**Background**

Network installers put switches, patch panels and power strips on the walls of small comms rooms, where nobody can get behind them. They need a wall-mounted, hinged open-frame rack for 19-inch equipment, which swings out from the wall so that one person can reach the cables at the back.

**Goals**

- Hold 16 U of equipment to EIA-310-E in 12-24 threads, with panels on the front and power strips on the rear.
- Take equipment up to 500 mm deep, 68 kg in all, with its centre of mass up to 250 mm behind the panels.
- Swing out 90 degrees to a firm stop without tools. The installer chooses the side on site, and it can be changed later with the equipment in place.
- Release with no more than 50 N per hand, and close with a push of no more than 120 N, fully loaded.
- Work for 500 openings without lubrication.

**Constraints**

- Wall: two timber studs 406.4 mm apart, and 3/8 inch lag screws supplied by the user.
- Envelope when shut, everything included: 1,050 mm high, 650 mm wide, 720 mm deep.
- Mass: 40 kg in all. It ships knocked down, in pieces of no more than 12 kg.
- Strength: no permanent bend at 1.5 times the rated load, shut or open. Fully loaded and open against its stop, it also takes a push of 200 N at the free edge.
- Fixed and moving parts are bonded to a point for the site's earth wire.
- Use: indoors, dry, with air passing freely round the equipment.
- Volume: 1,500 a year.
- Cost: 150 euros from the factory, packed, without tooling that only a larger volume would repay.

# The design

**Decisions**

**1. What the open gate does to the wall and the hinge.** The 68 kg of equipment weighs 667 N. I put its centre 280 mm behind the panels and take a push of 250 N, both above the brief. The gate itself weighs about 9 kg (88 N).
- Wall: the hinge line is 600 mm out, and the open gate's centre 242 further. 755 N × 0.842 m, plus 80 N·m from the frame, is 716 N·m. Over keyholes 812.8 apart in height, that pulls the upper screws with 0.88 kN together.
- Hinge: the equipment's centre is 344 mm from the hinge axis. (667 × 0.344 + 88 × 0.242) / 0.832 m gives 300 N sideways on each pivot.

**2. Open sides, because the equipment swings through them.** A closed cabinet would keep dust out. But the rear corner of a box 450 wide and 500 deep is 658 mm from the far hinge, so it sweeps about 155 mm past the frame. A side panel would block it. So there are only arms at top and bottom, with the gate between them. The panels' face is 636 mm from the wall, which leaves 136 behind the deepest equipment for cables.

**3. Four pins that are both hinge and lock.** An ordinary hinge that is refitted on the other side means unloading 68 kg. Instead, each corner gets the same spring pin, 484 mm apart across the gate. Pull back the two on one side, and the other two are the hinge. The handles go outside the rails, since the standard's 450.85 opening must stay free. The width limit allows 67 mm a side; they stand out 25.2. With all four pins parked the gate would come out, and 77 kg could fall on someone. So a 3 mm plate on two M4 screws lies 0.5 behind each of the hinge's handles, and only a screwdriver takes it off. It also covers the window where the handle parks, so it can't go on over a parked one. The rails are tapped for it at all four handles.

**4. Weight on pads, not on pins.** Under each lower corner a steel skid stands on a pad of PTFE-filled acetal, the strike. At the hinge, 755 N on about 12 × 16 mm is 3.9 MPa, and it slides dry. The pin only locates, in a bore of 8.6. The upper skids leave 2 mm, so that a short opening between the brackets doesn't jam the gate.

**5. A latch that reaches into the crossbar.** The 8 mm pin reaches 16.5 past the strike's face. Drawing its tip into the skid's boss takes 23.5. The handle parks at 30.5, turned into a notch in the rail, so one person can release the pins one by one. The spring (0.33 N/mm) is compressed 14.6 mm when shut and 49.6 right back: 4.8 and 16 N. An oil-filled sintered bush guides the pin, because nobody will grease it.

**6. Closing a gate that hangs low.** I expect the free corner of a loaded gate to hang 4 to 5 mm low. The lower skid's sole therefore rises 6 as a lead-in. The ramps' noses lie 6.7 below the shut pin's tip, so a low pin still meets the slope. The slope is 35 degrees: without friction the push is 0.7 of the pin's force, against 1.2 at the arm tip's 51 degrees. The pin's chamfer and the strike's funnel catch it 3.8 off centre.

**7. Stops at both ends, from the same tail.** Each skid has a tail of 71 mm. Shut, it meets the cross-member's back with 0.3 of play, less than the pin's 0.4, so at the top the tails take the tipping and not the pins. At 90 degrees it meets a rubber buffer on a post, 59 from the pin. Shared equally, the push puts 250 × 500 / 59 / 2 = 1.06 kN on each. Even at the top of the taller post, 1,060 × 47.2 / 320 mm³ is 156 MPa. The estimated 2 kN of a hard swing makes it 295, so the posts are S355. With the tipping, this push puts about 1.4 kN on a pin. Over the 9 mm from bush to bore that is 12.6 N·m, or 250 MPa. Mild steel would yield, so the pin is hardened 42CrMo4.

**8. Arms that resist twist.** The load hangs inside the arm's web. A plain angle of 6 mm has the same section area as a 4 mm angle with a 25 × 50 × 1.6 tube in its corner, but a torsion constant of about 8,400 mm⁴ against 57,000 for the tube alone. I take angle and tube. Plain bending at the wall is 755 × 600 / 6,680 mm³ = 68 MPa. At the upright's corners I estimate 190 MPa, 285 at 1.5 times the load, and 250 with the push, still to be tested. That rules out S235 for the 4 mm sheet, so it is S355.

**9. A frame in four pieces.** Welded in one, the frame would weigh 26 kg. As two brackets and two cross-members, the heaviest is 9.4 kg. The left bracket is the right one upside down, and so, but for its posts and earth studs, is the top cross-member the bottom one, which halves the fixtures. Four M6 bolts join each corner, two through each leg of the arm.

**10. Bonding across a hinge that can change sides.** Toothed washers on masked rings bond the frame's joints. Frame and gate each have an earth stud on both sides, and a 6 mm² lead joins the pair at the hinge. The site's earth wire goes on the frame's other stud.

**Making 1,500 a year**

- Uprights, arms, cross-members, ramps: laser and press brake, with no dies to pay for. Holes stay clear of bends. The cross-members' threads and the strikes' holes are made after welding.
- Rails: 3 mm S235, turret-punched, tapped and marked from one datum, then bent. The lock plates are punched from the same sheet.
- Crossbars, arm tubes, skids, posts: sawn from stock. Crossbars and skids are also milled, and their bush seats reamed together after welding.
- Pin guides (6,000): stamped and folded on a multi-slide, with drawn collars for the M4 threads.
- Strikes: injection moulded, with a straight pull.
- Pins: bent annealed, then hardened and zinc plated. Springs are coiled, and bushes turned.
- Buffers and labels: cut on steel-rule dies, the labels after printing.
- Weldments: MIG in fixtures, then 80 µm of powder, with threads, seats and earth faces masked.

**Bought:** bolts, screws, washers, nuts, spring pins, earth studs, ring lugs and lead.

**Order of assembly**

1. Weld arms and tubes into the uprights.
2. Weld posts and ramps into the cross-members, and earth studs to the lower one; drill and tap.
3. Weld rails, crossbars, skids and the gate's earth studs in a squaring fixture; ream the bush seats.
4. Powder coat; fit labels, buffers and strikes.
5. Assemble each latch, hook its handle through the rail, slide it into the crossbar, press in the bush and fit four screws.
6. On site, bolt the frame together and hang it on the studs.
7. Park all four handles, slide the gate in from the front and release them.
8. Fit the earth lead on the hinge side, and screw the two lock plates on behind that side's handles.

**Check against the brief**

- 16 U, front and rear: met; 48 threads in each flange, 465.1 across.
- Equipment 500 deep: met; 583 from the panels' face to the uprights' front edge.
- Load at 1.5 times, and the push when open: to be tested.
- 90 degrees to a stop, either side, without tools: met. Changing sides later, with the equipment in place, means swapping the earth lead and the site's earth wire over with a spanner, and the two lock plates with a screwdriver.
- Release, 50 N: 16 N from the spring; about 45 N estimated on a loaded lower pin. To be tested.
- Closing, 120 N: 80 to 100 N estimated. To be tested.
- 500 openings dry: to be tested.
- Studs and lag screws: fit met; keyholes 406.4 apart, slots 11 wide for 9.5 shanks. Their hold isn't shown: pull-out at 1.5 times the load must be worked out for a stated screw depth.
- Envelope: met; 928.4 × 566.4 × 640.1, within 1,050 × 650 × 720.
- Mass: met; about 35 kg of 40 (brackets 19, cross-members 7, gate 9), heaviest piece 9.4 of 12.
- Bonding: provided; resistance to be tested.
- Indoors, dry, free air: met; no panels, and powder or zinc on the main steel parts.
- Cost, 150 euros: not costed. Quotes must show whether 6,000 a year of each repay the guides' tool and the strikes' moulds. Stock sections, turned-over parts and large sheet parts without dies serve it.

**Trade-offs I accept**

- A loaded gate hangs low when open and must be pushed up its lead-in.
- The pins depend on their oiled bushes. I estimate that they would wedge on the ramps if friction at every face passed 0.39. Friction must still be measured on worn ramps, and their slope made flatter if it comes near.
- A loaded gate that is swung hard into its stop puts an estimated 2 kN on each buffer, still to be tested.
- The bolted frame weighs 26 kg, so hanging it takes two people.

**Open points**

- Nothing interlocks the two sides, and nothing makes the installer fit the lock plates: while they are off, all four pins can be parked, the gate comes out, and 77 kg could fall on someone. Before release, an interlock must keep one side's pins home while the other's are back; it isn't in the model yet. The warning labels, their print not yet drawn, must also tell the installer of the danger, to screw the plates on before the equipment goes in, and to move the plates only with the gate shut and all four pins home.

design.py (build123d, millimetres) builds the pieces and their assembly, and ends with product, the parts list, where each made piece names the folder of its shop programs. Its other words: bodies: what moves as one, the first standing still; joins: how the copies of a body hold; joints: a tree, each at 0 in the pose drawn; after: joints that move first; stops: copies that meet at the end of a range; springs: their two ends; cables: drawn only; order: each copy with the way it comes from, and how far; show: about six seconds of the product at work; stands: false if it is held, hung or bolted down; mounted: what a wall, door or bench holds; carries: the load of its use; yearly: how many are made in a year; spec: the ratings, loads, sizes and flows of such a product; turn: leaves its place by turning.

FILE: design.py
"""Wall-mount 16U open frame rack. Its gate hangs on four spring pins and swings to either side."""
from math import cos, degrees, radians, sin, tan

from build123d import *


# Fixed frame. The wall is y = 0. Bends in sheet have an inside radius of one thickness.
WIDTH, DEPTH, HEIGHT = 516, 640.1, 914.4  # over the arms
T = 4
SIDE_FLANGE, WALL_FLANGE = 53, 46
EAR, EAR_FROM = 84, 377
KEY_SPAN, KEY_RISE = 406.4, 812.8  # wall studs at 16 in
KEY_D, KEY_SLOT = 17, (29, 11)  # for 3/8 in lag screws
LABEL_L, LABEL_T, LABEL_AT = 98, 0.2, (0, 265)

# Gate
GATE_H, GAP = 800, 5
BAR_W, BAR_H, BAR_WALL, BAR_R = 76.2, 38.1, 2.1, 5  # tube 3 x 1.5 in, 14 gauge, wall
RAIL_T, RAIL_W = 3, 72
UNITS, U, U_HOLES = 16, 44.45, (6.35, 22.225, 38.1)  # EIA-310-E
HOLE_SPAN, OPENING = 465.1, 450.85  # EIA-310-E
RACK_THREAD, RACK_PITCH = 5.486, 1.058  # 12-24 UNC
TICK, TICK_X = (8, 2, 0.2), 244  # unit ticks
BAR_L = WIDTH - 2 * RAIL_T
RAIL_L = GATE_H - 2 * BAR_H
RAIL_FLANGE = (WIDTH - OPENING) / 2
RACK_HOLES = [(n - UNITS / 2) * U + z for n in range(UNITS) for z in U_HOLES]
TICKS = RACK_HOLES[2:-1:3]

# Latch. Heights count from the middle of the gate.
PIN_D, PIN_INSET, PIN_BEND, PIN_CHAMFER = 8, 16, 12, 2.5
HANDLE_Z, HANDLE_OUT, STROKE, PARK = 327, 25.2, 35, 40
PIN_TIP = 432.5  # deep enough in the upper strike when the loaded gate hangs 5 low
SLOT_W, WINDOW, WINDOW_R = 9, (40, 11), 2
NOTCH, NOTCH_FROM = 1.5, 6.5  # a parked handle's seat at each end of the window
LOCK, LOCK_SPAN, LOCK_Z = (36, 34), 24, 312  # plate behind a hinge pin's handle, and its two screws
LOCK_PLAY, LOCK_TURN = 0.5, 1  # all that a locked handle can slide and turn
GUIDE_L, GUIDE_W, GUIDE_Z, GUIDE_SLOT, GUIDE_SCREWS = 58, 32, 367, (42, 8), (20, 40)
GUIDE_T, GUIDE_FOOT, GUIDE_HOLES = 2, 18, (9, 12)  # holes for the pin and for the bush
COLLAR = 1.7  # drawn and tapped, for five pitches of thread
M4, M4_CLEAR = 4, 4.5
CROSS_D, CROSS_L, CROSS_CLEAR = 3, 14, 1
SPRING_D, SPRING_WIRE, SPRING_COILS, SPRING_FREE = 12, 0.8, 9, 63  # 5 N at rest, 16 N right back
BUSH_SEAT, BUSH_TIGHT, BUSH_BORE, BUSH_CHAMFERS = 11, 0.04, 8.2, (0.3, 0.6)
WASHER_T, TOOTHED_T = 1.6, 1.4
PIN_X = WIDTH / 2 - PIN_INSET
GUIDE_DEEP = 2 * (PIN_INSET - RAIL_T)
SPRING_Z = GUIDE_Z - GUIDE_L / 2 + GUIDE_T
BUSH_Z = GUIDE_Z + GUIDE_L / 2 - GUIDE_T  # reaches through the guide's end, so that the pin never leaves it
CROSS_Z = BUSH_Z - CROSS_CLEAR - CROSS_D / 2
SPRING_L = CROSS_Z - CROSS_D / 2 - WASHER_T - SPRING_Z
WINDOW_Z = HANDLE_Z - STROKE + (WINDOW[1] - PIN_D) / 2
PARKED = STROKE - (WINDOW[1] - PIN_D) - NOTCH
SLOT_END = HANDLE_Z + PIN_D / 2
POCKET, PIN_WAY, MILL_R, OVERRUN = (29, 36), (49, 12), 4.5, 12  # the latch's way into the crossbar

# Arm tip, cross-member and ramp: y from the front, z from the arm's outer face
ARM, NOSE, SLOPE, STEP = 63.5, 18, 51, (86, 112)
LIP_H, LIP_L, PIN_Y = 33, 400, 40
MEMBER_W, BACK_H = 116, 58  # the skids swing inside the back, which is the shut stop
TUBE_W, TUBE_H, TUBE_WALL = 25, 50, 1.6
RAMP_T, RAMP_SLOPE = 3, 35  # flatter than the arm's tip, or the pins would wedge on it
M6, M6_CLEAR, M6_HEAD = 6, 6.6, 4
FLAT = (HEIGHT - GATE_H) / 2 - GAP
CREST = (FLAT - NOSE) / tan(radians(SLOPE))
ARM_L = DEPTH - 2 * T
TUBE_L = DEPTH - MEMBER_W - 2 * T  # ends behind the cross-member
MEMBER_L = WIDTH - 2 * T
RAMP_X = (LIP_L / 2 + 0.5 - PIN_X, MEMBER_L / 2 - T - PIN_X)
SIDE_BOLTS = [(9, 16), (58, 43)]
FLANGE_BOLTS, BOLT_INSET = (27, 52), 55

# Pivot: x and y from the pin. At each corner a skid on the gate holds the bush, and a strike on the ramp takes the pin.
SKID_W, SKID_H, SKID_BASE, BOSS_H, FOOT_FROM = 14, 16, 4, 9, 8
SKID_SKEW, SHUT_PLAY, TOP_PLAY = 5, 0.3, 2  # turned inward along the gate's path; play at the back, and above the gate
RELIEF_TO = 48  # the cross-member's end flanges are cut down to here, so that a skid's heel and boss swing over them
SKI_FROM, SKI_RISE = 26, 6  # lifts the free corner of a loaded gate before its pins meet the ramps
STRIKE_T, STRIKE_LAND, STRIKE_X, STRIKE_Y = 4, 0.6, (-24, 6.5), (-11, 26)
STRIKE_BORE, FUNNEL, SHANK, SHANK_PLAY = 8.6, (1, 2), (12, 5), 0.2
STRIKE_SCREW, SINK = (-16, 18), 0.7
POST, POST_R = (8, 30), 59  # the 90 degree stop's flat bar and its distance from the pin
BUFFER, BUFFER_R = (10, 16), 1
SCREW_HEAD = 8.96  # ISO 10642 M4
TAIL = (MEMBER_W - T - PIN_Y - SHUT_PLAY - SKID_W / 2 * sin(radians(SKID_SKEW))) / cos(radians(SKID_SKEW))
BUSH_L = GATE_H / 2 + BOSS_H - BUSH_Z
RAMP_H = FLAT + GAP - SKID_H - STRIKE_T
RAMP_CREST = (RAMP_H - NOSE) / tan(radians(RAMP_SLOPE))
POST_L = (FLAT - 2 * T, FLAT + GAP - TOP_PLAY - 2 * T)  # lower, upper
RELIEF_H = FLAT + GAP - TOP_PLAY - BOSS_H
END_EDGE = [(0, NOSE), ((RELIEF_H - NOSE) / tan(radians(SLOPE)), RELIEF_H), (RELIEF_TO, RELIEF_H), (RELIEF_TO + FLAT - RELIEF_H, FLAT)]

# Earth studs behind the lower cross-member and crossbar, and the ring lugs of their lead
STUD_X, STUD_Z, STUD_FLANGE = 140, 46, (12, 1.5)
LUG_T, LUG_L, BARREL = 1, 14, (5.6, 6)
LEAD_LOOP = [(15, 125, 72), (15, 90, 76)]  # the lead's slack lies behind the crossbar

MID = HEIGHT / 2 + TOOTHED_T + WASHER_T + M6_HEAD
BOTTOM, TOP = (Align.CENTER, Align.CENTER, Align.MIN), (Align.CENTER, Align.CENTER, Align.MAX)


def bent(t, *middle):
    """Section of a bent sheet, from the corners of its middle line."""
    with BuildSketch(mode=Mode.PRIVATE) as section:
        with BuildLine():
            FilletPolyline(*middle, radius=1.5 * t)
        trace(line_width=t)
    return section.sketch


def make_upright():
    """An angle with a tab folded over each arm; origin on the wall at mid height, on the right side flange's outer face."""
    tab = HEIGHT / 2 + T / 2
    with BuildPart() as upright:
        with BuildSketch():
            add(bent(T, (-EAR, -T / 2), (-T / 2, -T / 2), (-T / 2, -SIDE_FLANGE)))
        extrude(amount=HEIGHT / 2 - T, both=True)
        with BuildSketch(Plane.YZ.offset(-2 * T)):
            add(bent(T, (-SIDE_FLANGE, -tab), (-T / 2, -tab), (-T / 2, tab), (-SIDE_FLANGE, tab)))
        extrude(amount=2 * T - WALL_FLANGE)
        with BuildSketch(Plane.YZ), Locations((-2 * T, 0)):  # open corner as bend relief
            Rectangle(SIDE_FLANGE - 2 * T, HEIGHT + 2 * T, align=(Align.MAX, Align.CENTER))
        extrude(amount=-T)
        with BuildSketch(Plane.XZ):
            add(wall_cutouts())
        extrude(amount=T, mode=Mode.SUBTRACT)
    return upright.part


def wall_cutouts():
    """The waist between the ears, and a keyhole in each ear that hangs either way up."""
    waist = EAR_FROM - (EAR - WALL_FLANGE)
    with BuildSketch(mode=Mode.PRIVATE) as cutouts:
        Polygon((-EAR, -EAR_FROM), (-WALL_FLANGE, -waist), (-WALL_FLANGE, waist), (-EAR, EAR_FROM), align=None)
        with Locations(((KEY_SPAN - WIDTH) / 2 - T, 0)), GridLocations(0, KEY_RISE, 1, 2):
            Circle(KEY_D / 2)
            SlotOverall(*KEY_SLOT, rotation=90)
    return cutouts.sketch


def make_arm_right():
    """Lower right and upper left arm; origin at the tip's outer corner."""
    with BuildPart() as arm:
        with BuildSketch(Plane.XZ):
            add(bent(T, (-ARM, T / 2), (-T / 2, T / 2), (-T / 2, ARM)))
        extrude(amount=-ARM_L)
        with BuildSketch(Plane.YZ):
            Polygon((0, NOSE), (CREST, FLAT), (STEP[0], FLAT), (STEP[1], ARM), (0, ARM), align=None)
            with Locations(*SIDE_BOLTS):
                Circle(M6_CLEAR / 2)
        extrude(amount=-T, mode=Mode.SUBTRACT)
        with Locations(*[(-BOLT_INSET, y, T) for y in FLANGE_BOLTS]):
            Hole(M6_CLEAR / 2, T)
    return arm.part


def make_arm_left():
    return mirror(make_arm_right(), Plane.YZ)


def make_arm_tube():
    """Stiffens the arm from inside its corner; origin in the middle of the end at the wall."""
    with BuildPart() as tube:
        with BuildSketch(Plane.XZ):
            RectangleRounded(TUBE_W, TUBE_H, T)
            offset(amount=-TUBE_WALL, mode=Mode.SUBTRACT)
        extrude(amount=TUBE_L)
    return tube.part


def make_cross_member():
    """A tray with a low front lip, a back, and end flanges shaped like the arms' tips; tapped for the frame bolts."""
    floor, back, end = 1.5 * T, MEMBER_W - T / 2, (MEMBER_L - T) / 2
    with BuildPart() as member:
        with BuildSketch(Plane.XZ):
            add(bent(T, (-end, FLAT), (-end, floor), (end, floor), (end, FLAT)))
        extrude(amount=2 * T - MEMBER_W)
        with BuildSketch(Plane.YZ):
            Polygon(*END_EDGE, (0, FLAT), align=None)
            with Locations(*SIDE_BOLTS):
                Circle(M6 / 2)
        extrude(amount=MEMBER_L, both=True, mode=Mode.SUBTRACT)
        with BuildSketch():  # bend reliefs
            Rectangle(LIP_L, 2 * T, align=(Align.CENTER, Align.MIN))
            with GridLocations(LIP_L + T, 0, 2, 1):
                SlotOverall(6 * T, T, rotation=90)
        extrude(amount=2 * T, mode=Mode.SUBTRACT)
        with BuildSketch(Plane.YZ):
            add(bent(T, (T / 2, LIP_H), (T / 2, floor), (PIN_Y, floor)))
        extrude(amount=LIP_L / 2, both=True)
        with BuildSketch(Plane.YZ):  # back
            add(bent(T, (PIN_Y, floor), (back, floor), (back, BACK_H)))
        extrude(amount=MEMBER_L / 2 - 2 * T, both=True)
        with Locations(*[(0, y, 2 * T) for y in FLANGE_BOLTS]), GridLocations(WIDTH - 2 * BOLT_INSET, 0, 2, 1):
            Hole(M6 / 2, T)
    return member.part


def make_ramp_right():
    """Pushes the pin back as the gate shuts, and carries the strike on its flat; x = 0 at the pin."""
    half = RAMP_T / 2
    nose, crest = NOSE - half * tan(radians(90 - RAMP_SLOPE) / 2), RAMP_CREST + half * tan(radians(RAMP_SLOPE) / 2)
    with BuildPart() as ramp:
        with BuildSketch(Plane.YZ.offset(RAMP_X[0])):
            add(bent(RAMP_T, (half, 2 * T), (half, nose), (crest, RAMP_H - half), (MEMBER_W - T, RAMP_H - half)))
        extrude(amount=RAMP_X[1] - RAMP_X[0])
        chamfer(ramp.edges().group_by(Axis.Z)[0].sort_by(Axis.X)[-1], T)  # clears the end flange's bend
        with Locations((0, PIN_Y, RAMP_H)):
            Hole(SHANK[0] / 2, RAMP_T)
            with Locations(STRIKE_SCREW):
                Hole(M4 / 2, RAMP_T)
    return ramp.part


def make_ramp_left():
    return mirror(make_ramp_right(), Plane.YZ)


def make_strike_right():
    """Wear pad for the skid and lined hole for the pin; its nose continues the ramp. Origin on the ramp's flat, at the pin."""
    front, bevel = STRIKE_Y[0], (STRIKE_T - STRIKE_LAND) / tan(radians(RAMP_SLOPE))
    with BuildPart() as strike:
        with BuildSketch(), Locations((STRIKE_X[0], front)):
            RectangleRounded(STRIKE_X[1] - STRIKE_X[0], STRIKE_Y[1] - front, 2, align=Align.MIN)
        extrude(amount=STRIKE_T, taper=1)
        with BuildSketch(Plane.YZ):
            Polygon((front, STRIKE_LAND), (front + bevel, STRIKE_T), (front, STRIKE_T), align=None)
        extrude(amount=STRIKE_X[0], both=True, mode=Mode.SUBTRACT)
        Cylinder((SHANK[0] - SHANK_PLAY) / 2, SHANK[1], align=TOP)
        Hole(STRIKE_BORE / 2)
        with Locations((0, 0, STRIKE_T)):
            Cone(STRIKE_BORE / 2, STRIKE_BORE / 2 + FUNNEL[0], FUNNEL[1], align=TOP, mode=Mode.SUBTRACT)
            with Locations(STRIKE_SCREW):
                CounterSinkHole(M4_CLEAR / 2, SCREW_HEAD / 2 + SINK, counter_sink_angle=90)
    return strike.part


def make_strike_left():
    return mirror(make_strike_right(), Plane.YZ)


def skid(height, rise):
    """A boss round the pin and a tail that meets the back when shut, and the buffer when open; z = 0 on the crossbar."""
    with BuildPart() as part:
        with Locations((0, -SKID_W / 2)):
            Box(SKID_W, SKID_W / 2 + TAIL, SKID_BASE, align=(Align.CENTER, Align.MIN, Align.MAX))
        Cylinder(SKID_W / 2, BOSS_H, align=TOP)
        with BuildSketch(Plane.YZ):
            with BuildLine():
                Polyline((TAIL, rise - height), (TAIL, 0), (0, 0), (0, -BOSS_H), (FOOT_FROM, -BOSS_H), (FOOT_FROM, -height), (SKI_FROM, -height))
                sole = (SKI_FROM, -height), (TAIL, rise - height)
                if rise:
                    TangentArc(*sole, tangent=(1, 0))
                else:
                    Line(*sole)
            make_face()
        extrude(amount=SKID_W / 2, both=True)
        Hole(BUSH_SEAT / 2)
    return part.part


def make_lower_skid():
    return skid(SKID_H, SKI_RISE)


def make_upper_skid():
    return skid(SKID_H - TOP_PLAY, 0)


def post(length):
    """Stands on the cross-member's floor, against the ramp."""
    with BuildPart() as part:
        Box(*POST, length, align=BOTTOM)
    return part.part


def make_lower_post():
    return post(POST_L[0])


def make_upper_post():
    return post(POST_L[1])


def make_buffer():
    """Rubber of 80 Shore A; origin at the top."""
    with BuildPart() as buffer:
        with BuildSketch(Plane.YZ):
            RectangleRounded(POST[1], BUFFER[1], BUFFER_R, align=(Align.CENTER, Align.MAX))
        extrude(amount=BUFFER[0] / 2, both=True)
    return buffer.part


def window():
    """A handle that is turned in here drops into a notch, and stays back."""
    with BuildSketch(mode=Mode.PRIVATE) as hole:
        with Locations((0, NOTCH / 2)):
            RectangleRounded(WINDOW[0], WINDOW[1] + NOTCH, WINDOW_R)
        with Locations((0, WINDOW[1] / 2)):
            Rectangle(2 * NOTCH_FROM, NOTCH, align=(Align.CENTER, Align.MIN), mode=Mode.SUBTRACT)
    return hole.sketch


def rail_web():
    """The web between its bends, with caps for the crossbars."""
    with BuildSketch(mode=Mode.PRIVATE) as web:
        with Locations((0, GATE_H / 2)):
            Rectangle(BAR_W, BAR_H - RAIL_T, align=(Align.CENTER, Align.MAX))
        fillet(web.vertices().group_by(Axis.Y)[-1], BAR_R)
        Rectangle(RAIL_W - 4 * RAIL_T, GATE_H / 2, align=(Align.CENTER, Align.MIN))  # leaves bend reliefs
        with Locations((0, WINDOW_Z)):
            add(window(), mode=Mode.SUBTRACT)
        with Locations((0, SLOT_END)):
            SlotOverall(SLOT_END - WINDOW_Z + SLOT_W / 2, SLOT_W, rotation=90, align=(Align.MAX, Align.CENTER), mode=Mode.SUBTRACT)
        with Locations((0, GUIDE_Z)), GridLocations(*GUIDE_SCREWS, 2, 2):
            Circle(M4_CLEAR / 2, mode=Mode.SUBTRACT)
        with Locations((0, LOCK_Z)), GridLocations(LOCK_SPAN, 0, 2, 1):
            Circle(M4 / 2, mode=Mode.SUBTRACT)
        mirror(about=Plane.XZ)
    return web.sketch


def make_rail():
    """Right rail; origin in the middle of the web's outer face."""
    side, half = (RAIL_W - RAIL_T) / 2, RAIL_T / 2
    with BuildPart() as rail:
        with BuildSketch():
            add(bent(RAIL_T, (-RAIL_FLANGE, -side), (-half, -side), (-half, side), (-RAIL_FLANGE, side)))
            Rectangle(2 * RAIL_T, RAIL_W - 4 * RAIL_T, mode=Mode.SUBTRACT)
        extrude(amount=RAIL_L / 2, both=True)
        with BuildSketch(Plane.YZ):
            add(rail_web())
        extrude(amount=-RAIL_T)
        with BuildSketch(Plane.XZ), Locations(*[((HOLE_SPAN - WIDTH) / 2, z) for z in RACK_HOLES]):
            Circle(RACK_THREAD / 2)
        extrude(amount=RAIL_W, both=True, mode=Mode.SUBTRACT)
        with BuildSketch(*[Plane.XZ.offset(s * RAIL_W / 2) for s in (1, -1)]), Locations(*[(TICK_X - WIDTH / 2, z) for z in TICKS]):
            Rectangle(*TICK[:2])
        extrude(amount=TICK[2], both=True, mode=Mode.SUBTRACT)
    return rail.part


def make_lock_plate():
    """Lies on the rail, behind a hinge pin's handle and over its window; origin between the screws."""
    with BuildPart() as plate:
        with BuildSketch(Plane.YZ):
            with Locations((0, HANDLE_Z - PIN_D / 2 - LOCK_PLAY - LOCK_Z)):
                RectangleRounded(*LOCK, 2, align=(Align.CENTER, Align.MAX))
            with GridLocations(LOCK_SPAN, 0, 2, 1):
                Circle(M4_CLEAR / 2, mode=Mode.SUBTRACT)
        extrude(amount=RAIL_T)
    return plate.part


def latch_pocket():
    """Room for the guide, and for the pin while its handle is hooked through the rail."""
    with BuildSketch(mode=Mode.PRIVATE) as pocket:
        with Locations((BAR_L / 2 + OVERRUN, 0)):
            for length, width in (POCKET, PIN_WAY):
                RectangleRounded(length + OVERRUN, width, MILL_R, align=(Align.MAX, Align.CENTER))
        mirror(about=Plane.YZ)
    return pocket.sketch


def make_crossbar():
    """z = 0 is the outer face."""
    with BuildPart() as bar:
        with BuildSketch(Plane.YZ), Locations((0, BAR_H / 2)):
            RectangleRounded(BAR_W, BAR_H, BAR_R)
            offset(amount=-BAR_WALL, mode=Mode.SUBTRACT)
        extrude(amount=BAR_L / 2, both=True)
        with BuildSketch():
            with GridLocations(2 * PIN_X, 0, 2, 1):
                Circle(BUSH_SEAT / 2)
        extrude(amount=BAR_WALL, mode=Mode.SUBTRACT)
        with BuildSketch(Plane.XY.offset(BAR_H)):
            add(latch_pocket())
        extrude(amount=-BAR_WALL, mode=Mode.SUBTRACT)
    return bar.part


def make_guide():
    """A folded box round the pin's axis, with its two feet on the rail's web."""
    x, z, toe = (GUIDE_DEEP - GUIDE_T) / 2, (GUIDE_L - GUIDE_T) / 2, GUIDE_L / 2 - GUIDE_FOOT
    with BuildPart() as guide:
        with BuildSketch(Plane.XZ):
            add(bent(GUIDE_T, (x, toe), (x, z), (-x, z), (-x, -z), (x, -z), (x, -toe)))
        extrude(amount=GUIDE_W / 2, both=True)
        Hole(GUIDE_HOLES[0] / 2)
        Cylinder(GUIDE_HOLES[1] / 2, GUIDE_L, align=BOTTOM, mode=Mode.SUBTRACT)
        with BuildSketch(Plane.YZ):
            SlotOverall(*GUIDE_SLOT, rotation=90)
        extrude(amount=-GUIDE_DEEP, mode=Mode.SUBTRACT)
        with BuildSketch(Plane.YZ.offset(GUIDE_DEEP / 2 - GUIDE_T)), GridLocations(*GUIDE_SCREWS, 2, 2):
            Circle((M4 + GUIDE_T) / 2)
        extrude(amount=-COLLAR)
        with BuildSketch(Plane.YZ), GridLocations(*GUIDE_SCREWS, 2, 2):
            Circle(M4 / 2)
        extrude(amount=GUIDE_DEEP, mode=Mode.SUBTRACT)
    return guide.part


def make_latch_pin():
    """Origin where the axes of pin and handle meet."""
    tip, reach = PIN_TIP - HANDLE_Z, PIN_INSET + HANDLE_OUT
    with BuildPart() as pin:
        with BuildLine(Plane.XZ):
            FilletPolyline((0, tip), (0, 0), (reach, 0), radius=PIN_BEND)
        with BuildSketch(Plane.XY.offset(tip)):
            Circle(PIN_D / 2)
        sweep()
        chamfer(pin.faces().filter_by(GeomType.PLANE).edges(), PIN_CHAMFER)
        with Locations(Plane.XZ), Locations((0, CROSS_Z - HANDLE_Z)):
            Hole(CROSS_D / 2)
    return pin.part


def make_bush():
    """Oil-filled sintered iron; z = 0 is the inner end, which leads into its seat and takes the pin."""
    with BuildPart() as bush:
        Cylinder((BUSH_SEAT + BUSH_TIGHT) / 2, BUSH_L, align=BOTTOM)
        chamfer(bush.edges().sort_by(Axis.Z)[0], BUSH_CHAMFERS[0])
        with Locations(-Plane.XY):
            CounterSinkHole(BUSH_BORE / 2, BUSH_BORE / 2 + BUSH_CHAMFERS[1], counter_sink_angle=90)
    return bush.part


def ring(outside, inside, height):
    with BuildPart() as part:
        Cylinder(outside / 2, height, align=BOTTOM)
        Hole(inside / 2)
    return part.part


def make_spring():
    return ring(SPRING_D, SPRING_D - 2 * SPRING_WIRE, SPRING_L)


def make_label():
    """Warning label, its print not drawn; origin at the inner front edge of the upright's side flange."""
    with BuildPart() as label:
        with BuildSketch():
            half = LABEL_T / 2
            add(bent(LABEL_T, (-half, SIDE_FLANGE - 2 * T), (-half, -half), (T, -half)))
        extrude(amount=LABEL_L / 2, both=True)
    return label.part


def make_bolt():
    """ISO 4017 M6 x 12"""
    with BuildPart() as bolt:
        with BuildSketch():
            RegularPolygon(5, 6, major_radius=False)
        extrude(amount=M6_HEAD)
        with BuildSketch():
            Circle(M6 / 2)
        extrude(amount=-12)
    return bolt.part


def make_nut():
    """ISO 4032 M6"""
    with BuildPart() as nut:
        with BuildSketch():
            RegularPolygon(5, 6, major_radius=False)
        extrude(amount=5.2)
        Hole(M6 / 2)
    return nut.part


def make_stud():
    """Weld stud M6 x 16, whose bare flange is the contact face."""
    with BuildPart() as stud:
        Cylinder(STUD_FLANGE[0] / 2, STUD_FLANGE[1], align=BOTTOM)
        Cylinder(M6 / 2, 16, align=BOTTOM)
    return stud.part

def make_lug():
    """Ring lug DIN 46234, M6 for 6 mm2; its barrel points along x."""
    with BuildPart() as lug:
        with BuildSketch():
            Circle(5.5)
            Rectangle(LUG_L - 1, BARREL[0] - 1, align=(Align.MIN, Align.CENTER))
            Circle(3.25, mode=Mode.SUBTRACT)
        extrude(amount=LUG_T)
        with BuildSketch(Plane.YZ.offset(LUG_L)), Locations((0, BARREL[0] / 2 + 0.1)):
            Circle(BARREL[0] / 2)
            Circle(BARREL[0] / 2 - LUG_T, mode=Mode.SUBTRACT)
        extrude(amount=-BARREL[1])
    return lug.part


def make_strike_screw():
    """ISO 10642 M4 x 8"""
    with BuildPart() as screw:
        Cone(M4 / 2, SCREW_HEAD / 2, (SCREW_HEAD - M4) / 2, align=TOP)
        Cylinder(M4 / 2, 8, align=TOP)
        with BuildSketch():
            RegularPolygon(1.25, 6, major_radius=False)
        extrude(amount=-1.5, mode=Mode.SUBTRACT)
    return screw.part


def make_screw():
    """ISO 7045 M4 x 8, with a locking patch"""
    with BuildPart() as screw:
        Cylinder(4, 3.1, align=BOTTOM)
        fillet(screw.edges().sort_by(Axis.Z)[-1], 1.8)
        with BuildSketch():
            Circle(M4 / 2)
        extrude(amount=-8)
        with BuildSketch(Plane.XY.offset(3.1)):
            Rectangle(4.2, 1)
            Rectangle(1, 4.2)
        extrude(amount=-2, mode=Mode.SUBTRACT)
    return screw.part

# Places. The left bracket is the right one upside down, and so is the top cross-member the bottom one.
TURNS = [Pos(0, 0, MID), Pos(0, 0, MID) * Rot(0, 180, 0)]
FRONTS = [turn * Pos(0, -DEPTH, -HEIGHT / 2) for turn in TURNS]
CORNERS = [(front, side) for front in FRONTS for side in (1, -1)]  # lower right, lower left, upper left, upper right
GATE = Pos(0, PIN_Y - DEPTH, MID)
LATCHES = [GATE * Rot(x, y, 0) * Pos(PIN_X, 0, 0) for x, y in ((180, 0), (0, 180), (180, 180), (0, 0))]  # the same order
PIVOTS = [(front * Pos(side * PIN_X, PIN_Y, 0), side) for front, side in CORNERS]
SKIDS = [at * Pos(0, 0, FLAT + GAP) * Rot(0, 0, side * SKID_SKEW) for at, side in PIVOTS]
STOPS = [at * Rot(0, 0, side * (90 + SKID_SKEW)) * Pos(-side * (SKID_W / 2 + BUFFER[0]), POST_R, 2 * T) * Rot(0, 0, 90 - side * 90)
         for at, side in PIVOTS]  # between post and buffer; x points to the open gate's skid
SEATS = [front * Pos(side * WIDTH / 2, y, z) * Rot(0, side * 90, 0) for front, side in CORNERS for y, z in SIDE_BOLTS]
SEATS += [front * Pos(side * (WIDTH / 2 - BOLT_INSET), y, 0) * Rot(180, 0, 0) for front, side in CORNERS for y in FLANGE_BOLTS]
STUDS = [FRONTS[0] * Pos(side * STUD_X, y, z) * Rot(-90, 0, 0)  # frame and gate on the right, then on the left
         for side in (1, -1) for y, z in ((MEMBER_W, STUD_Z), (PIN_Y + BAR_W / 2, FLAT + GAP + BAR_H / 2))]
LUGS = [at * Pos(0, 0, STUD_FLANGE[1]) * Rot(0, 0, a) for at, a in zip(STUDS, (225, 180))]
CLAMPS = [at * Pos(0, 0, LUG_T) for at in LUGS] + [at * Pos(0, 0, STUD_FLANGE[1]) for at in STUDS[2:]]
LOCKS = [at * Pos(PIN_INSET, 0, LOCK_Z) for at in LATCHES[::3]]  # on the right, where the hinge is
SCREWS = [at * Pos(PIN_INSET, 0, GUIDE_Z) * Rot(0, 90, 0) * hole for at in LATCHES for hole in GridLocations(*GUIDE_SCREWS[::-1], 2, 2)]
SCREWS += [at * Pos(RAIL_T, y, 0) * Rot(0, 90, 0) for at in LOCKS for y in (-LOCK_SPAN / 2, LOCK_SPAN / 2)]

if __name__ == "__main__":
    upright, member, rail, crossbar, label = make_upright(), make_cross_member(), make_rail(), make_crossbar(), make_label()
    arm_right, arm_left, ramp_right, ramp_left = make_arm_right(), make_arm_left(), make_ramp_right(), make_ramp_left()
    strike_right, strike_left, lower_post, upper_post = make_strike_right(), make_strike_left(), make_lower_post(), make_upper_post()
    lower_skid, upper_skid, buffer, bush = make_lower_skid(), make_upper_skid(), make_buffer(), make_bush()
    tube, guide, pin, spring, lock_plate = make_arm_tube(), make_guide(), make_latch_pin(), make_spring(), make_lock_plate()
    bolt, screw, strike_screw, stud, lug, nut = make_bolt(), make_screw(), make_strike_screw(), make_stud(), make_lug(), make_nut()
    washer, spring_washer = ring(12, 6.4, WASHER_T), ring(16, 8.4, WASHER_T)
    toothed, cross_pin = ring(11, 6.4, TOOTHED_T), ring(CROSS_D, 1.8, CROSS_L)
    assembly = Compound(children=[
        *[turn * Pos(WIDTH / 2 + T, 0, 0) * upright for turn in TURNS],  # Upright
        *[front * Pos(WIDTH / 2, 0, 0) * arm_right for front in FRONTS],  # Arm right
        *[front * Pos(-WIDTH / 2, 0, 0) * arm_left for front in FRONTS],  # Arm left
        *[front * Pos(side * (MEMBER_L - TUBE_W) / 2, DEPTH - T, T + TUBE_H / 2) * tube for front, side in CORNERS],  # Arm tube
        *[turn * Pos(WIDTH / 2, -SIDE_FLANGE, z) * label for turn in TURNS for z in LABEL_AT],  # Label
        *[front * member for front in FRONTS],  # Cross-member
        *[front * Pos(PIN_X, 0, 0) * ramp_right for front in FRONTS],  # Ramp right
        *[front * Pos(-PIN_X, 0, 0) * ramp_left for front in FRONTS],  # Ramp left
        *[at * Pos(0, 0, RAMP_H) * strike_right for at, _ in PIVOTS[::2]],  # Strike right
        *[at * Pos(0, 0, RAMP_H) * strike_left for at, _ in PIVOTS[1::2]],  # Strike left
        *[at * Pos(side * STRIKE_SCREW[0], STRIKE_SCREW[1], RAMP_H + STRIKE_T - SINK) * strike_screw for at, side in PIVOTS],  # Strike screw
        *[at * Pos(-POST[0] / 2, 0, 0) * lower_post for at in STOPS[:2]],  # Lower post
        *[at * Pos(-POST[0] / 2, 0, 0) * upper_post for at in STOPS[2:]],  # Upper post
        *[at * Pos(BUFFER[0] / 2, 0, POST_L[n // 2]) * buffer for n, at in enumerate(STOPS)],  # Buffer
        *[seat * toothed for seat in SEATS + CLAMPS],  # Toothed washer
        *[seat * Pos(0, 0, TOOTHED_T) * washer for seat in SEATS],  # Washer
        *[seat * Pos(0, 0, TOOTHED_T + WASHER_T) * bolt for seat in SEATS],  # Frame bolt
        *[GATE * Rot(0, 0, a) * Pos(WIDTH / 2, 0, 0) * rail for a in (0, 180)],  # Rail
        *[front * Pos(0, PIN_Y, FLAT + GAP) * crossbar for front in FRONTS],  # Crossbar
        *[at * lower_skid for at in SKIDS[:2]],  # Lower skid
        *[at * upper_skid for at in SKIDS[2:]],  # Upper skid
        *[at * Pos(0, 0, BUSH_Z) * bush for at in LATCHES],  # Bush
        *[at * Pos(0, 0, GUIDE_Z) * guide for at in LATCHES],  # Guide
        *[at * Pos(0, 0, HANDLE_Z) * pin for at in LATCHES],  # Latch pin
        *[at * Pos(0, 0, SPRING_Z) * spring for at in LATCHES],  # Spring
        *[at * Pos(0, 0, SPRING_Z + SPRING_L) * spring_washer for at in LATCHES],  # Spring washer
        *[at * Pos(0, CROSS_L / 2, CROSS_Z) * Rot(90, 0, 0) * cross_pin for at in LATCHES],  # Cross pin
        *[at * lock_plate for at in LOCKS],  # Lock plate
        *[at * screw for at in SCREWS],  # Guide screw
        *[at * stud for at in STUDS],  # Earth stud
        *[at * lug for at in LUGS],  # Earth lug
        *[at * Pos(0, 0, TOOTHED_T) * nut for at in CLAMPS],  # Earth nut
    ])


def copies(piece, *numbers):
    return [f"{piece}-{n}" for n in numbers]


def point(place):
    return [round(v, 3) for v in place.position]


def way(place, x, y, z):
    """A direction of the place, in the product's axes."""
    return [round(v, 3) for v in (place * Pos(x, y, z)).position - place.position]


def put(names, side, travel=30):
    return {"put": names, "from": side, "travel": travel}


def lead_end(body, lug, out):
    return [body, point(lug * Pos(LUG_L, 0, BARREL[0] / 2)), way(lug, out, 0, 0)]


def left_pins(move, value):
    return {f"{PINS[n]}.{move}": value for n in (2, 3)}


def on_ramps(lift):
    """The closing gate, where the ramps have pushed its left pins in so far."""
    y = (HEIGHT / 2 - PIN_TIP + lift - NOSE) / tan(radians(RAMP_SLOPE)) - (PIN_D / 2 - PIN_CHAMFER)
    return {"swing": round(degrees((PIN_Y - y) / (2 * PIN_X)), 2), **left_pins("slide", lift)}


# What belongs to each of the corners 1 to 4
PINS = {1: "lower right pin", 2: "lower left pin", 3: "upper left pin", 4: "upper right pin"}
ARMS = {1: "Arm right-1", 2: "Arm left-1", 3: "Arm right-2", 4: "Arm left-2"}
RAMPS, STRIKES = ({n: arm.replace("Arm", piece) for n, arm in ARMS.items()} for piece in ("Ramp", "Strike"))
TAILS, POSTS = (dict(zip(PINS, copies(f"Lower {piece}", 1, 2) + copies(f"Upper {piece}", 1, 2))) for piece in ("skid", "post"))
SIDE, LEVEL = {1: 1, 2: 2, 3: 2, 4: 1}, {1: 1, 2: 1, 3: 2, 4: 2}
LOCKED = {1: "Lock plate-1", 4: "Lock plate-2"}  # the hinge's pins keep only their play
TRAVEL = {n: LOCK_PLAY if n in LOCKED else STROKE for n in PINS}
TWIST = {n: LOCK_TURN if n in LOCKED else PARK for n in PINS}
LABELS = {1: copies("Label", 1, 2), 2: copies("Label", 3, 4)}  # by upright
ENGAGED = PIN_TIP - GATE_H / 2 - SKID_H
SLIDING = ("Latch pin", "Cross pin", "Spring washer")
UNHOOK = HANDLE_OUT + RAIL_T + 1  # how far a latch moves inward until its handle is clear of the rail

# Each weldment is powder coated before its labels, strikes, buffers, latches and bolts go on; the coat is no step here
order = []
for n, turn in enumerate(TURNS, 1):
    corners, ends = [c for c in PINS if SIDE[c] == n], [c for c in PINS if LEVEL[c] == n]
    order.append({"group": f"bracket {n}", "steps": [
        {"put": [f"Upright-{n}"]},
        put([ARMS[c] for c in corners], [0, -1, 0], 60),
        put(copies("Arm tube", *corners), way(turn, -1, 0, 0), 90),
        put(LABELS[n], way(turn, -1, -1, 0))]})
    order.append({"group": f"member {n}", "steps": [
        {"put": [f"Cross-member-{n}"]},
        put([POSTS[c] for c in ends], way(turn, 0, 0, 1), 60),
        put([RAMPS[c] for c in ends], way(turn, 0, 0, 1), 60),
        *([put(copies("Earth stud", 1, 3), [0, 1, 0])] if n == 1 else []),
        *[put(names, way(turn, 0, 0, 1)) for names in (copies("Buffer", *ends), [STRIKES[c] for c in ends], copies("Strike screw", *ends))]]})
gate_steps = [{"put": ["Crossbar-1"]}, put(["Rail-1"], [1, 0, 0], 50), put(["Rail-2"], [-1, 0, 0], 50), put(["Crossbar-2"], [0, 0, 1], 50),
              put(copies("Lower skid", 1, 2), [0, 0, -1]), put(copies("Upper skid", 1, 2), [0, 0, 1]), put(copies("Earth stud", 2, 4), [0, 1, 0])]
for n, at in enumerate(LATCHES, 1):
    order.append({"group": f"latch {n}", "steps": [
        {"put": [f"Guide-{n}"]},
        put([f"Spring washer-{n}"], [0, -1, 0]),
        put([f"Spring-{n}"], [0, -1, 0]),
        put([f"Latch pin-{n}"], way(at, 0, 0, -1), 100),
        put([f"Cross pin-{n}"], [0, -1, 0])]})
    gate_steps += [
        {"put": [f"@latch {n}"], "path": [way(at, 0, 0, -STROKE), way(at, -UNHOOK, 0, 0), way(at, 0, 0, -BAR_H), way(at, -RAIL_FLANGE, 0, 0)]},
        put([f"Bush-{n}"], way(at, 0, 0, 1), 50),
        put(copies("Guide screw", *range(4 * n - 3, 4 * n + 1)), way(at, 1, 0, 0))]
frame_steps = [{"put": ["@bracket 1"]}, *[put([group], [-1, 0, 0], 70) for group in ("@member 1", "@member 2", "@bracket 2")]]
frame_steps += [put(copies(piece, n, n + 1), way(SEATS[n], 0, 0, 1))
                for n in range(1, len(SEATS), 2) for piece in ("Toothed washer", "Washer", "Frame bolt")]
pulled_back = {f"{piece}-{n}": way(at, 0, 0, -PARKED) for n, at in enumerate(LATCHES, 1) for piece in SLIDING}
order += [{"group": "gate", "steps": gate_steps}, {"group": "frame", "steps": frame_steps},
          # On site the frame hangs on the wall first, and the gate slides into it with its four pins parked
          {"put": ["@gate"]}, {**put(["@frame"], [0, 1, 0], 130), "aside": pulled_back},
          *[put(names, [0, 1, 0]) for names in (copies("Earth lug", 1, 2), copies("Toothed washer", 17, 18, 19, 20), copies("Earth nut", 1, 2, 3, 4))],
          *[put(names, [1, 0, 0]) for names in (copies("Lock plate", 1, 2), copies("Guide screw", 17, 18, 19, 20))]]


def made(material, finish, *names):
    return {name: {"folder": name.lower().replace(" ", "_").replace("-", "_"), "material": material, "finish": finish} for name in names}


BLACK = "#262626 paint"
LOAD, LOAD_BEHIND, LEAN = 667, 280, 250  # 68 kg of equipment, its centre behind the rails' face, and a lean on the open gate
product = {
    "name": "Wall-mount hinged open frame rack, 16U",
    "yearly": 1500,
    "pieces": {
        # The 4 mm sheet is the cold-forming grade S355MC
        **made("structural steel S355", BLACK, "Upright", "Arm right", "Arm left", "Cross-member", "Crossbar",
               "Lower skid", "Upper skid", "Lower post", "Upper post"),
        **made("mild steel S235", BLACK, "Arm tube", "Ramp right", "Ramp left", "Rail", "Lock plate"),
        **made("steel DC01", BLACK, "Guide"),
        **made("alloy steel 42CrMo4", "zinc steel", "Latch pin"),
        **made("spring steel", "blackened steel", "Spring"),
        **made("sintered steel", "steel", "Bush"),
        **made("acetal (POM)", "black plastic", "Strike right", "Strike left"),  # a PTFE-filled sliding grade
        **made("rubber NR", "black rubber", "Buffer"),
        **made("PET", "#e6d22a plastic", "Label"),
        "Frame bolt": {"bought": "ISO4017 M6x12", "finish": "blackened steel"},
        "Washer": {"bought": "ISO7089 M6", "finish": "blackened steel"},
        "Toothed washer": {"bought": "serrated lock washer DIN 6798 A 6.4", "material": "spring steel", "finish": "zinc steel", "grams": 0.4},
        "Guide screw": {"bought": "ISO7045 M4x8", "finish": "blackened steel"},
        "Strike screw": {"bought": "ISO10642 M4x8", "finish": "blackened steel"},
        "Spring washer": {"bought": "ISO7089 M8"},  # a plain washer, the spring's seat
        "Cross pin": {"bought": "spring pin ISO 8752 3 x 14", "material": "spring steel", "finish": "blackened steel", "grams": 0.5},
        "Earth stud": {"bought": "flanged earth weld stud M6 x 16", "material": "stainless steel 304", "finish": "stainless steel", "grams": 4,
                       "threads": [{"male": True, "d": M6, "pitch": 1, "from": [0, 0, STUD_FLANGE[1]], "to": [0, 0, 16]}]},
        "Earth lug": {"bought": "ring lug DIN 46234 6-6", "material": "copper", "finish": "tin", "grams": 1.5},
        "Earth nut": {"bought": "ISO4032 M6"},
    },
    "bodies": {
        "frame": ["Upright-1"],
        "gate": copies("Rail", 1, 2) + copies("Crossbar", 1, 2) + [*TAILS.values()] + copies("Guide screw", *range(1, 21))
        + [copy for piece in ("Guide", "Spring", "Bush") for copy in copies(piece, *PINS)]
        + copies("Earth stud", 2, 4) + copies("Earth nut", 2, 4) + copies("Toothed washer", 18, 20) + ["Earth lug-2"] + copies("Lock plate", 1, 2),
        **{pin: [f"{piece}-{n}" for piece in SLIDING] for n, pin in PINS.items()},
    },
    "joins": [join for n in PINS for join in (  # MIG seams; beads not drawn
        [ARMS[n], f"Upright-{SIDE[n]}", "weld"],
        [f"Arm tube-{n}", ARMS[n], "weld"],
        [f"Arm tube-{n}", f"Upright-{SIDE[n]}", "weld"],
        [RAMPS[n], f"Cross-member-{LEVEL[n]}", "weld"],
        [POSTS[n], f"Cross-member-{LEVEL[n]}", "weld"],
        [POSTS[n], RAMPS[n], "weld"],
        [f"Buffer-{n}", POSTS[n], "glue"],
        [f"Rail-{SIDE[n]}", f"Crossbar-{LEVEL[n]}", "weld"],
        [TAILS[n], f"Crossbar-{LEVEL[n]}", "weld"],
        [f"Bush-{n}", TAILS[n], "press"],
        [f"Bush-{n}", f"Crossbar-{LEVEL[n]}", "press"],
        [f"Cross pin-{n}", f"Latch pin-{n}", "press"])]
    + [[f"Earth stud-{n}", on, "weld"] for n, on in enumerate(("Cross-member-1", "Crossbar-1") * 2, 1)]  # stud welds
    + [[label, f"Upright-{n}", "glue"] for n in LABELS for label in LABELS[n]],
    "joints": [
        # The gate turns on either pair of pins, and comes out with all four back; only the swing on the right pair is a joint
        {"name": "swing", "type": "hinge", "on": "frame", "moves": "gate", "at": point(LATCHES[0]), "axis": [0, 0, 1],
         "range": [0, 90], "after": left_pins("slide", PARKED)},
        *[{"name": PINS[n], "type": "turn-slide", "on": "gate", "moves": PINS[n], "at": point(at * Pos(0, 0, GUIDE_Z)), "axis": way(at, 0, 0, -1),
           "range": {"slide": [0, TRAVEL[n]], "turn": [-TWIST[n], TWIST[n]]}, "after": {f"{PINS[n]}.slide": TRAVEL[n]}} for n, at in enumerate(LATCHES, 1)],
    ],
    "stops": [
        *[{"joint": "swing", "at": 0, "between": [TAILS[n], f"Cross-member-{LEVEL[n]}"]} for n in (2, 3)],
        *[{"joint": "swing", "at": 90, "between": [TAILS[n], f"Buffer-{n}"]} for n in (1, 4)],
        *[{"joint": f"{pin}.slide", "at": end, "between": [f"Latch pin-{n}", stop]} for n, pin in PINS.items()
          for end, stop in ((0, f"Rail-{SIDE[n]}"), (TRAVEL[n], LOCKED.get(n, f"Rail-{SIDE[n]}")))],
    ],
    "springs": [{"copy": f"Spring-{n}", "from": ["gate", point(at * Pos(0, 0, SPRING_Z))], "to": [PINS[n], point(at * Pos(0, 0, SPRING_Z + SPRING_L))]}
                for n, at in enumerate(LATCHES, 1)],
    # Bonding: the site's earth wire goes on the frame's free stud, and toothed washers on masked rings carry it through the frame's corners.
    # A 6 mm2 lead, 300 long, crosses the hinge; the installer puts it on the side that he chooses for the hinge
    "cables": [{"d": 4, "finish": "#5aa02c plastic", "through": [
        lead_end("frame", LUGS[0], 1),
        *[["frame", point(FRONTS[0] * Pos(*at)), [x, 0, 0]] for at, x in zip(LEAD_LOOP, (-1, 1))],
        lead_end("gate", LUGS[1], -1)]}],
    "order": order,
    "show": [
        {"move": left_pins("slide", STROKE), "seconds": 0.5},
        {"move": left_pins("turn", PARK), "seconds": 0.2},
        {"move": left_pins("slide", PARKED), "seconds": 0.2},
        {"move": {"swing": 90}, "seconds": 1.8},
        {"move": left_pins("slide", STROKE), "seconds": 0.2},
        {"move": left_pins("turn", 0), "seconds": 0.2},
        {"move": left_pins("slide", 0), "seconds": 0.3},
        {"move": on_ramps(0), "seconds": 1.8},
        {"move": on_ramps(ENGAGED), "seconds": 0.6, "steady": True},
        {"move": {"swing": 0}, "seconds": 0.2},
        {"move": left_pins("slide", 0), "seconds": 0.2},
    ],
    "stands": False,
    "mounted": copies("Upright", 1, 2),  # on the installer's four lag screws
    "carries": [{"on": copies("Rail", 1, 2), "newtons": LOAD}],
    "spec": {"size": [566.4, 640.1, 929.6], "grams": 32500, "rated_kg": 68, "mates": [["Rail-1", "rack 19 posts"], ["Rail-2", "rack 19 posts"]],
             "loads": [*[{"on": f"Rail-{n}", "newtons": LOAD / 2, "way": [0, 0, -1],
                          "at": point(GATE * Pos(side * HOLE_SPAN / 2, LOAD_BEHIND - RAIL_W / 2, 0))} for n, side in ((1, 1), (2, -1))],
                       {"joint": "swing", "newtons": LEAN}]},
}
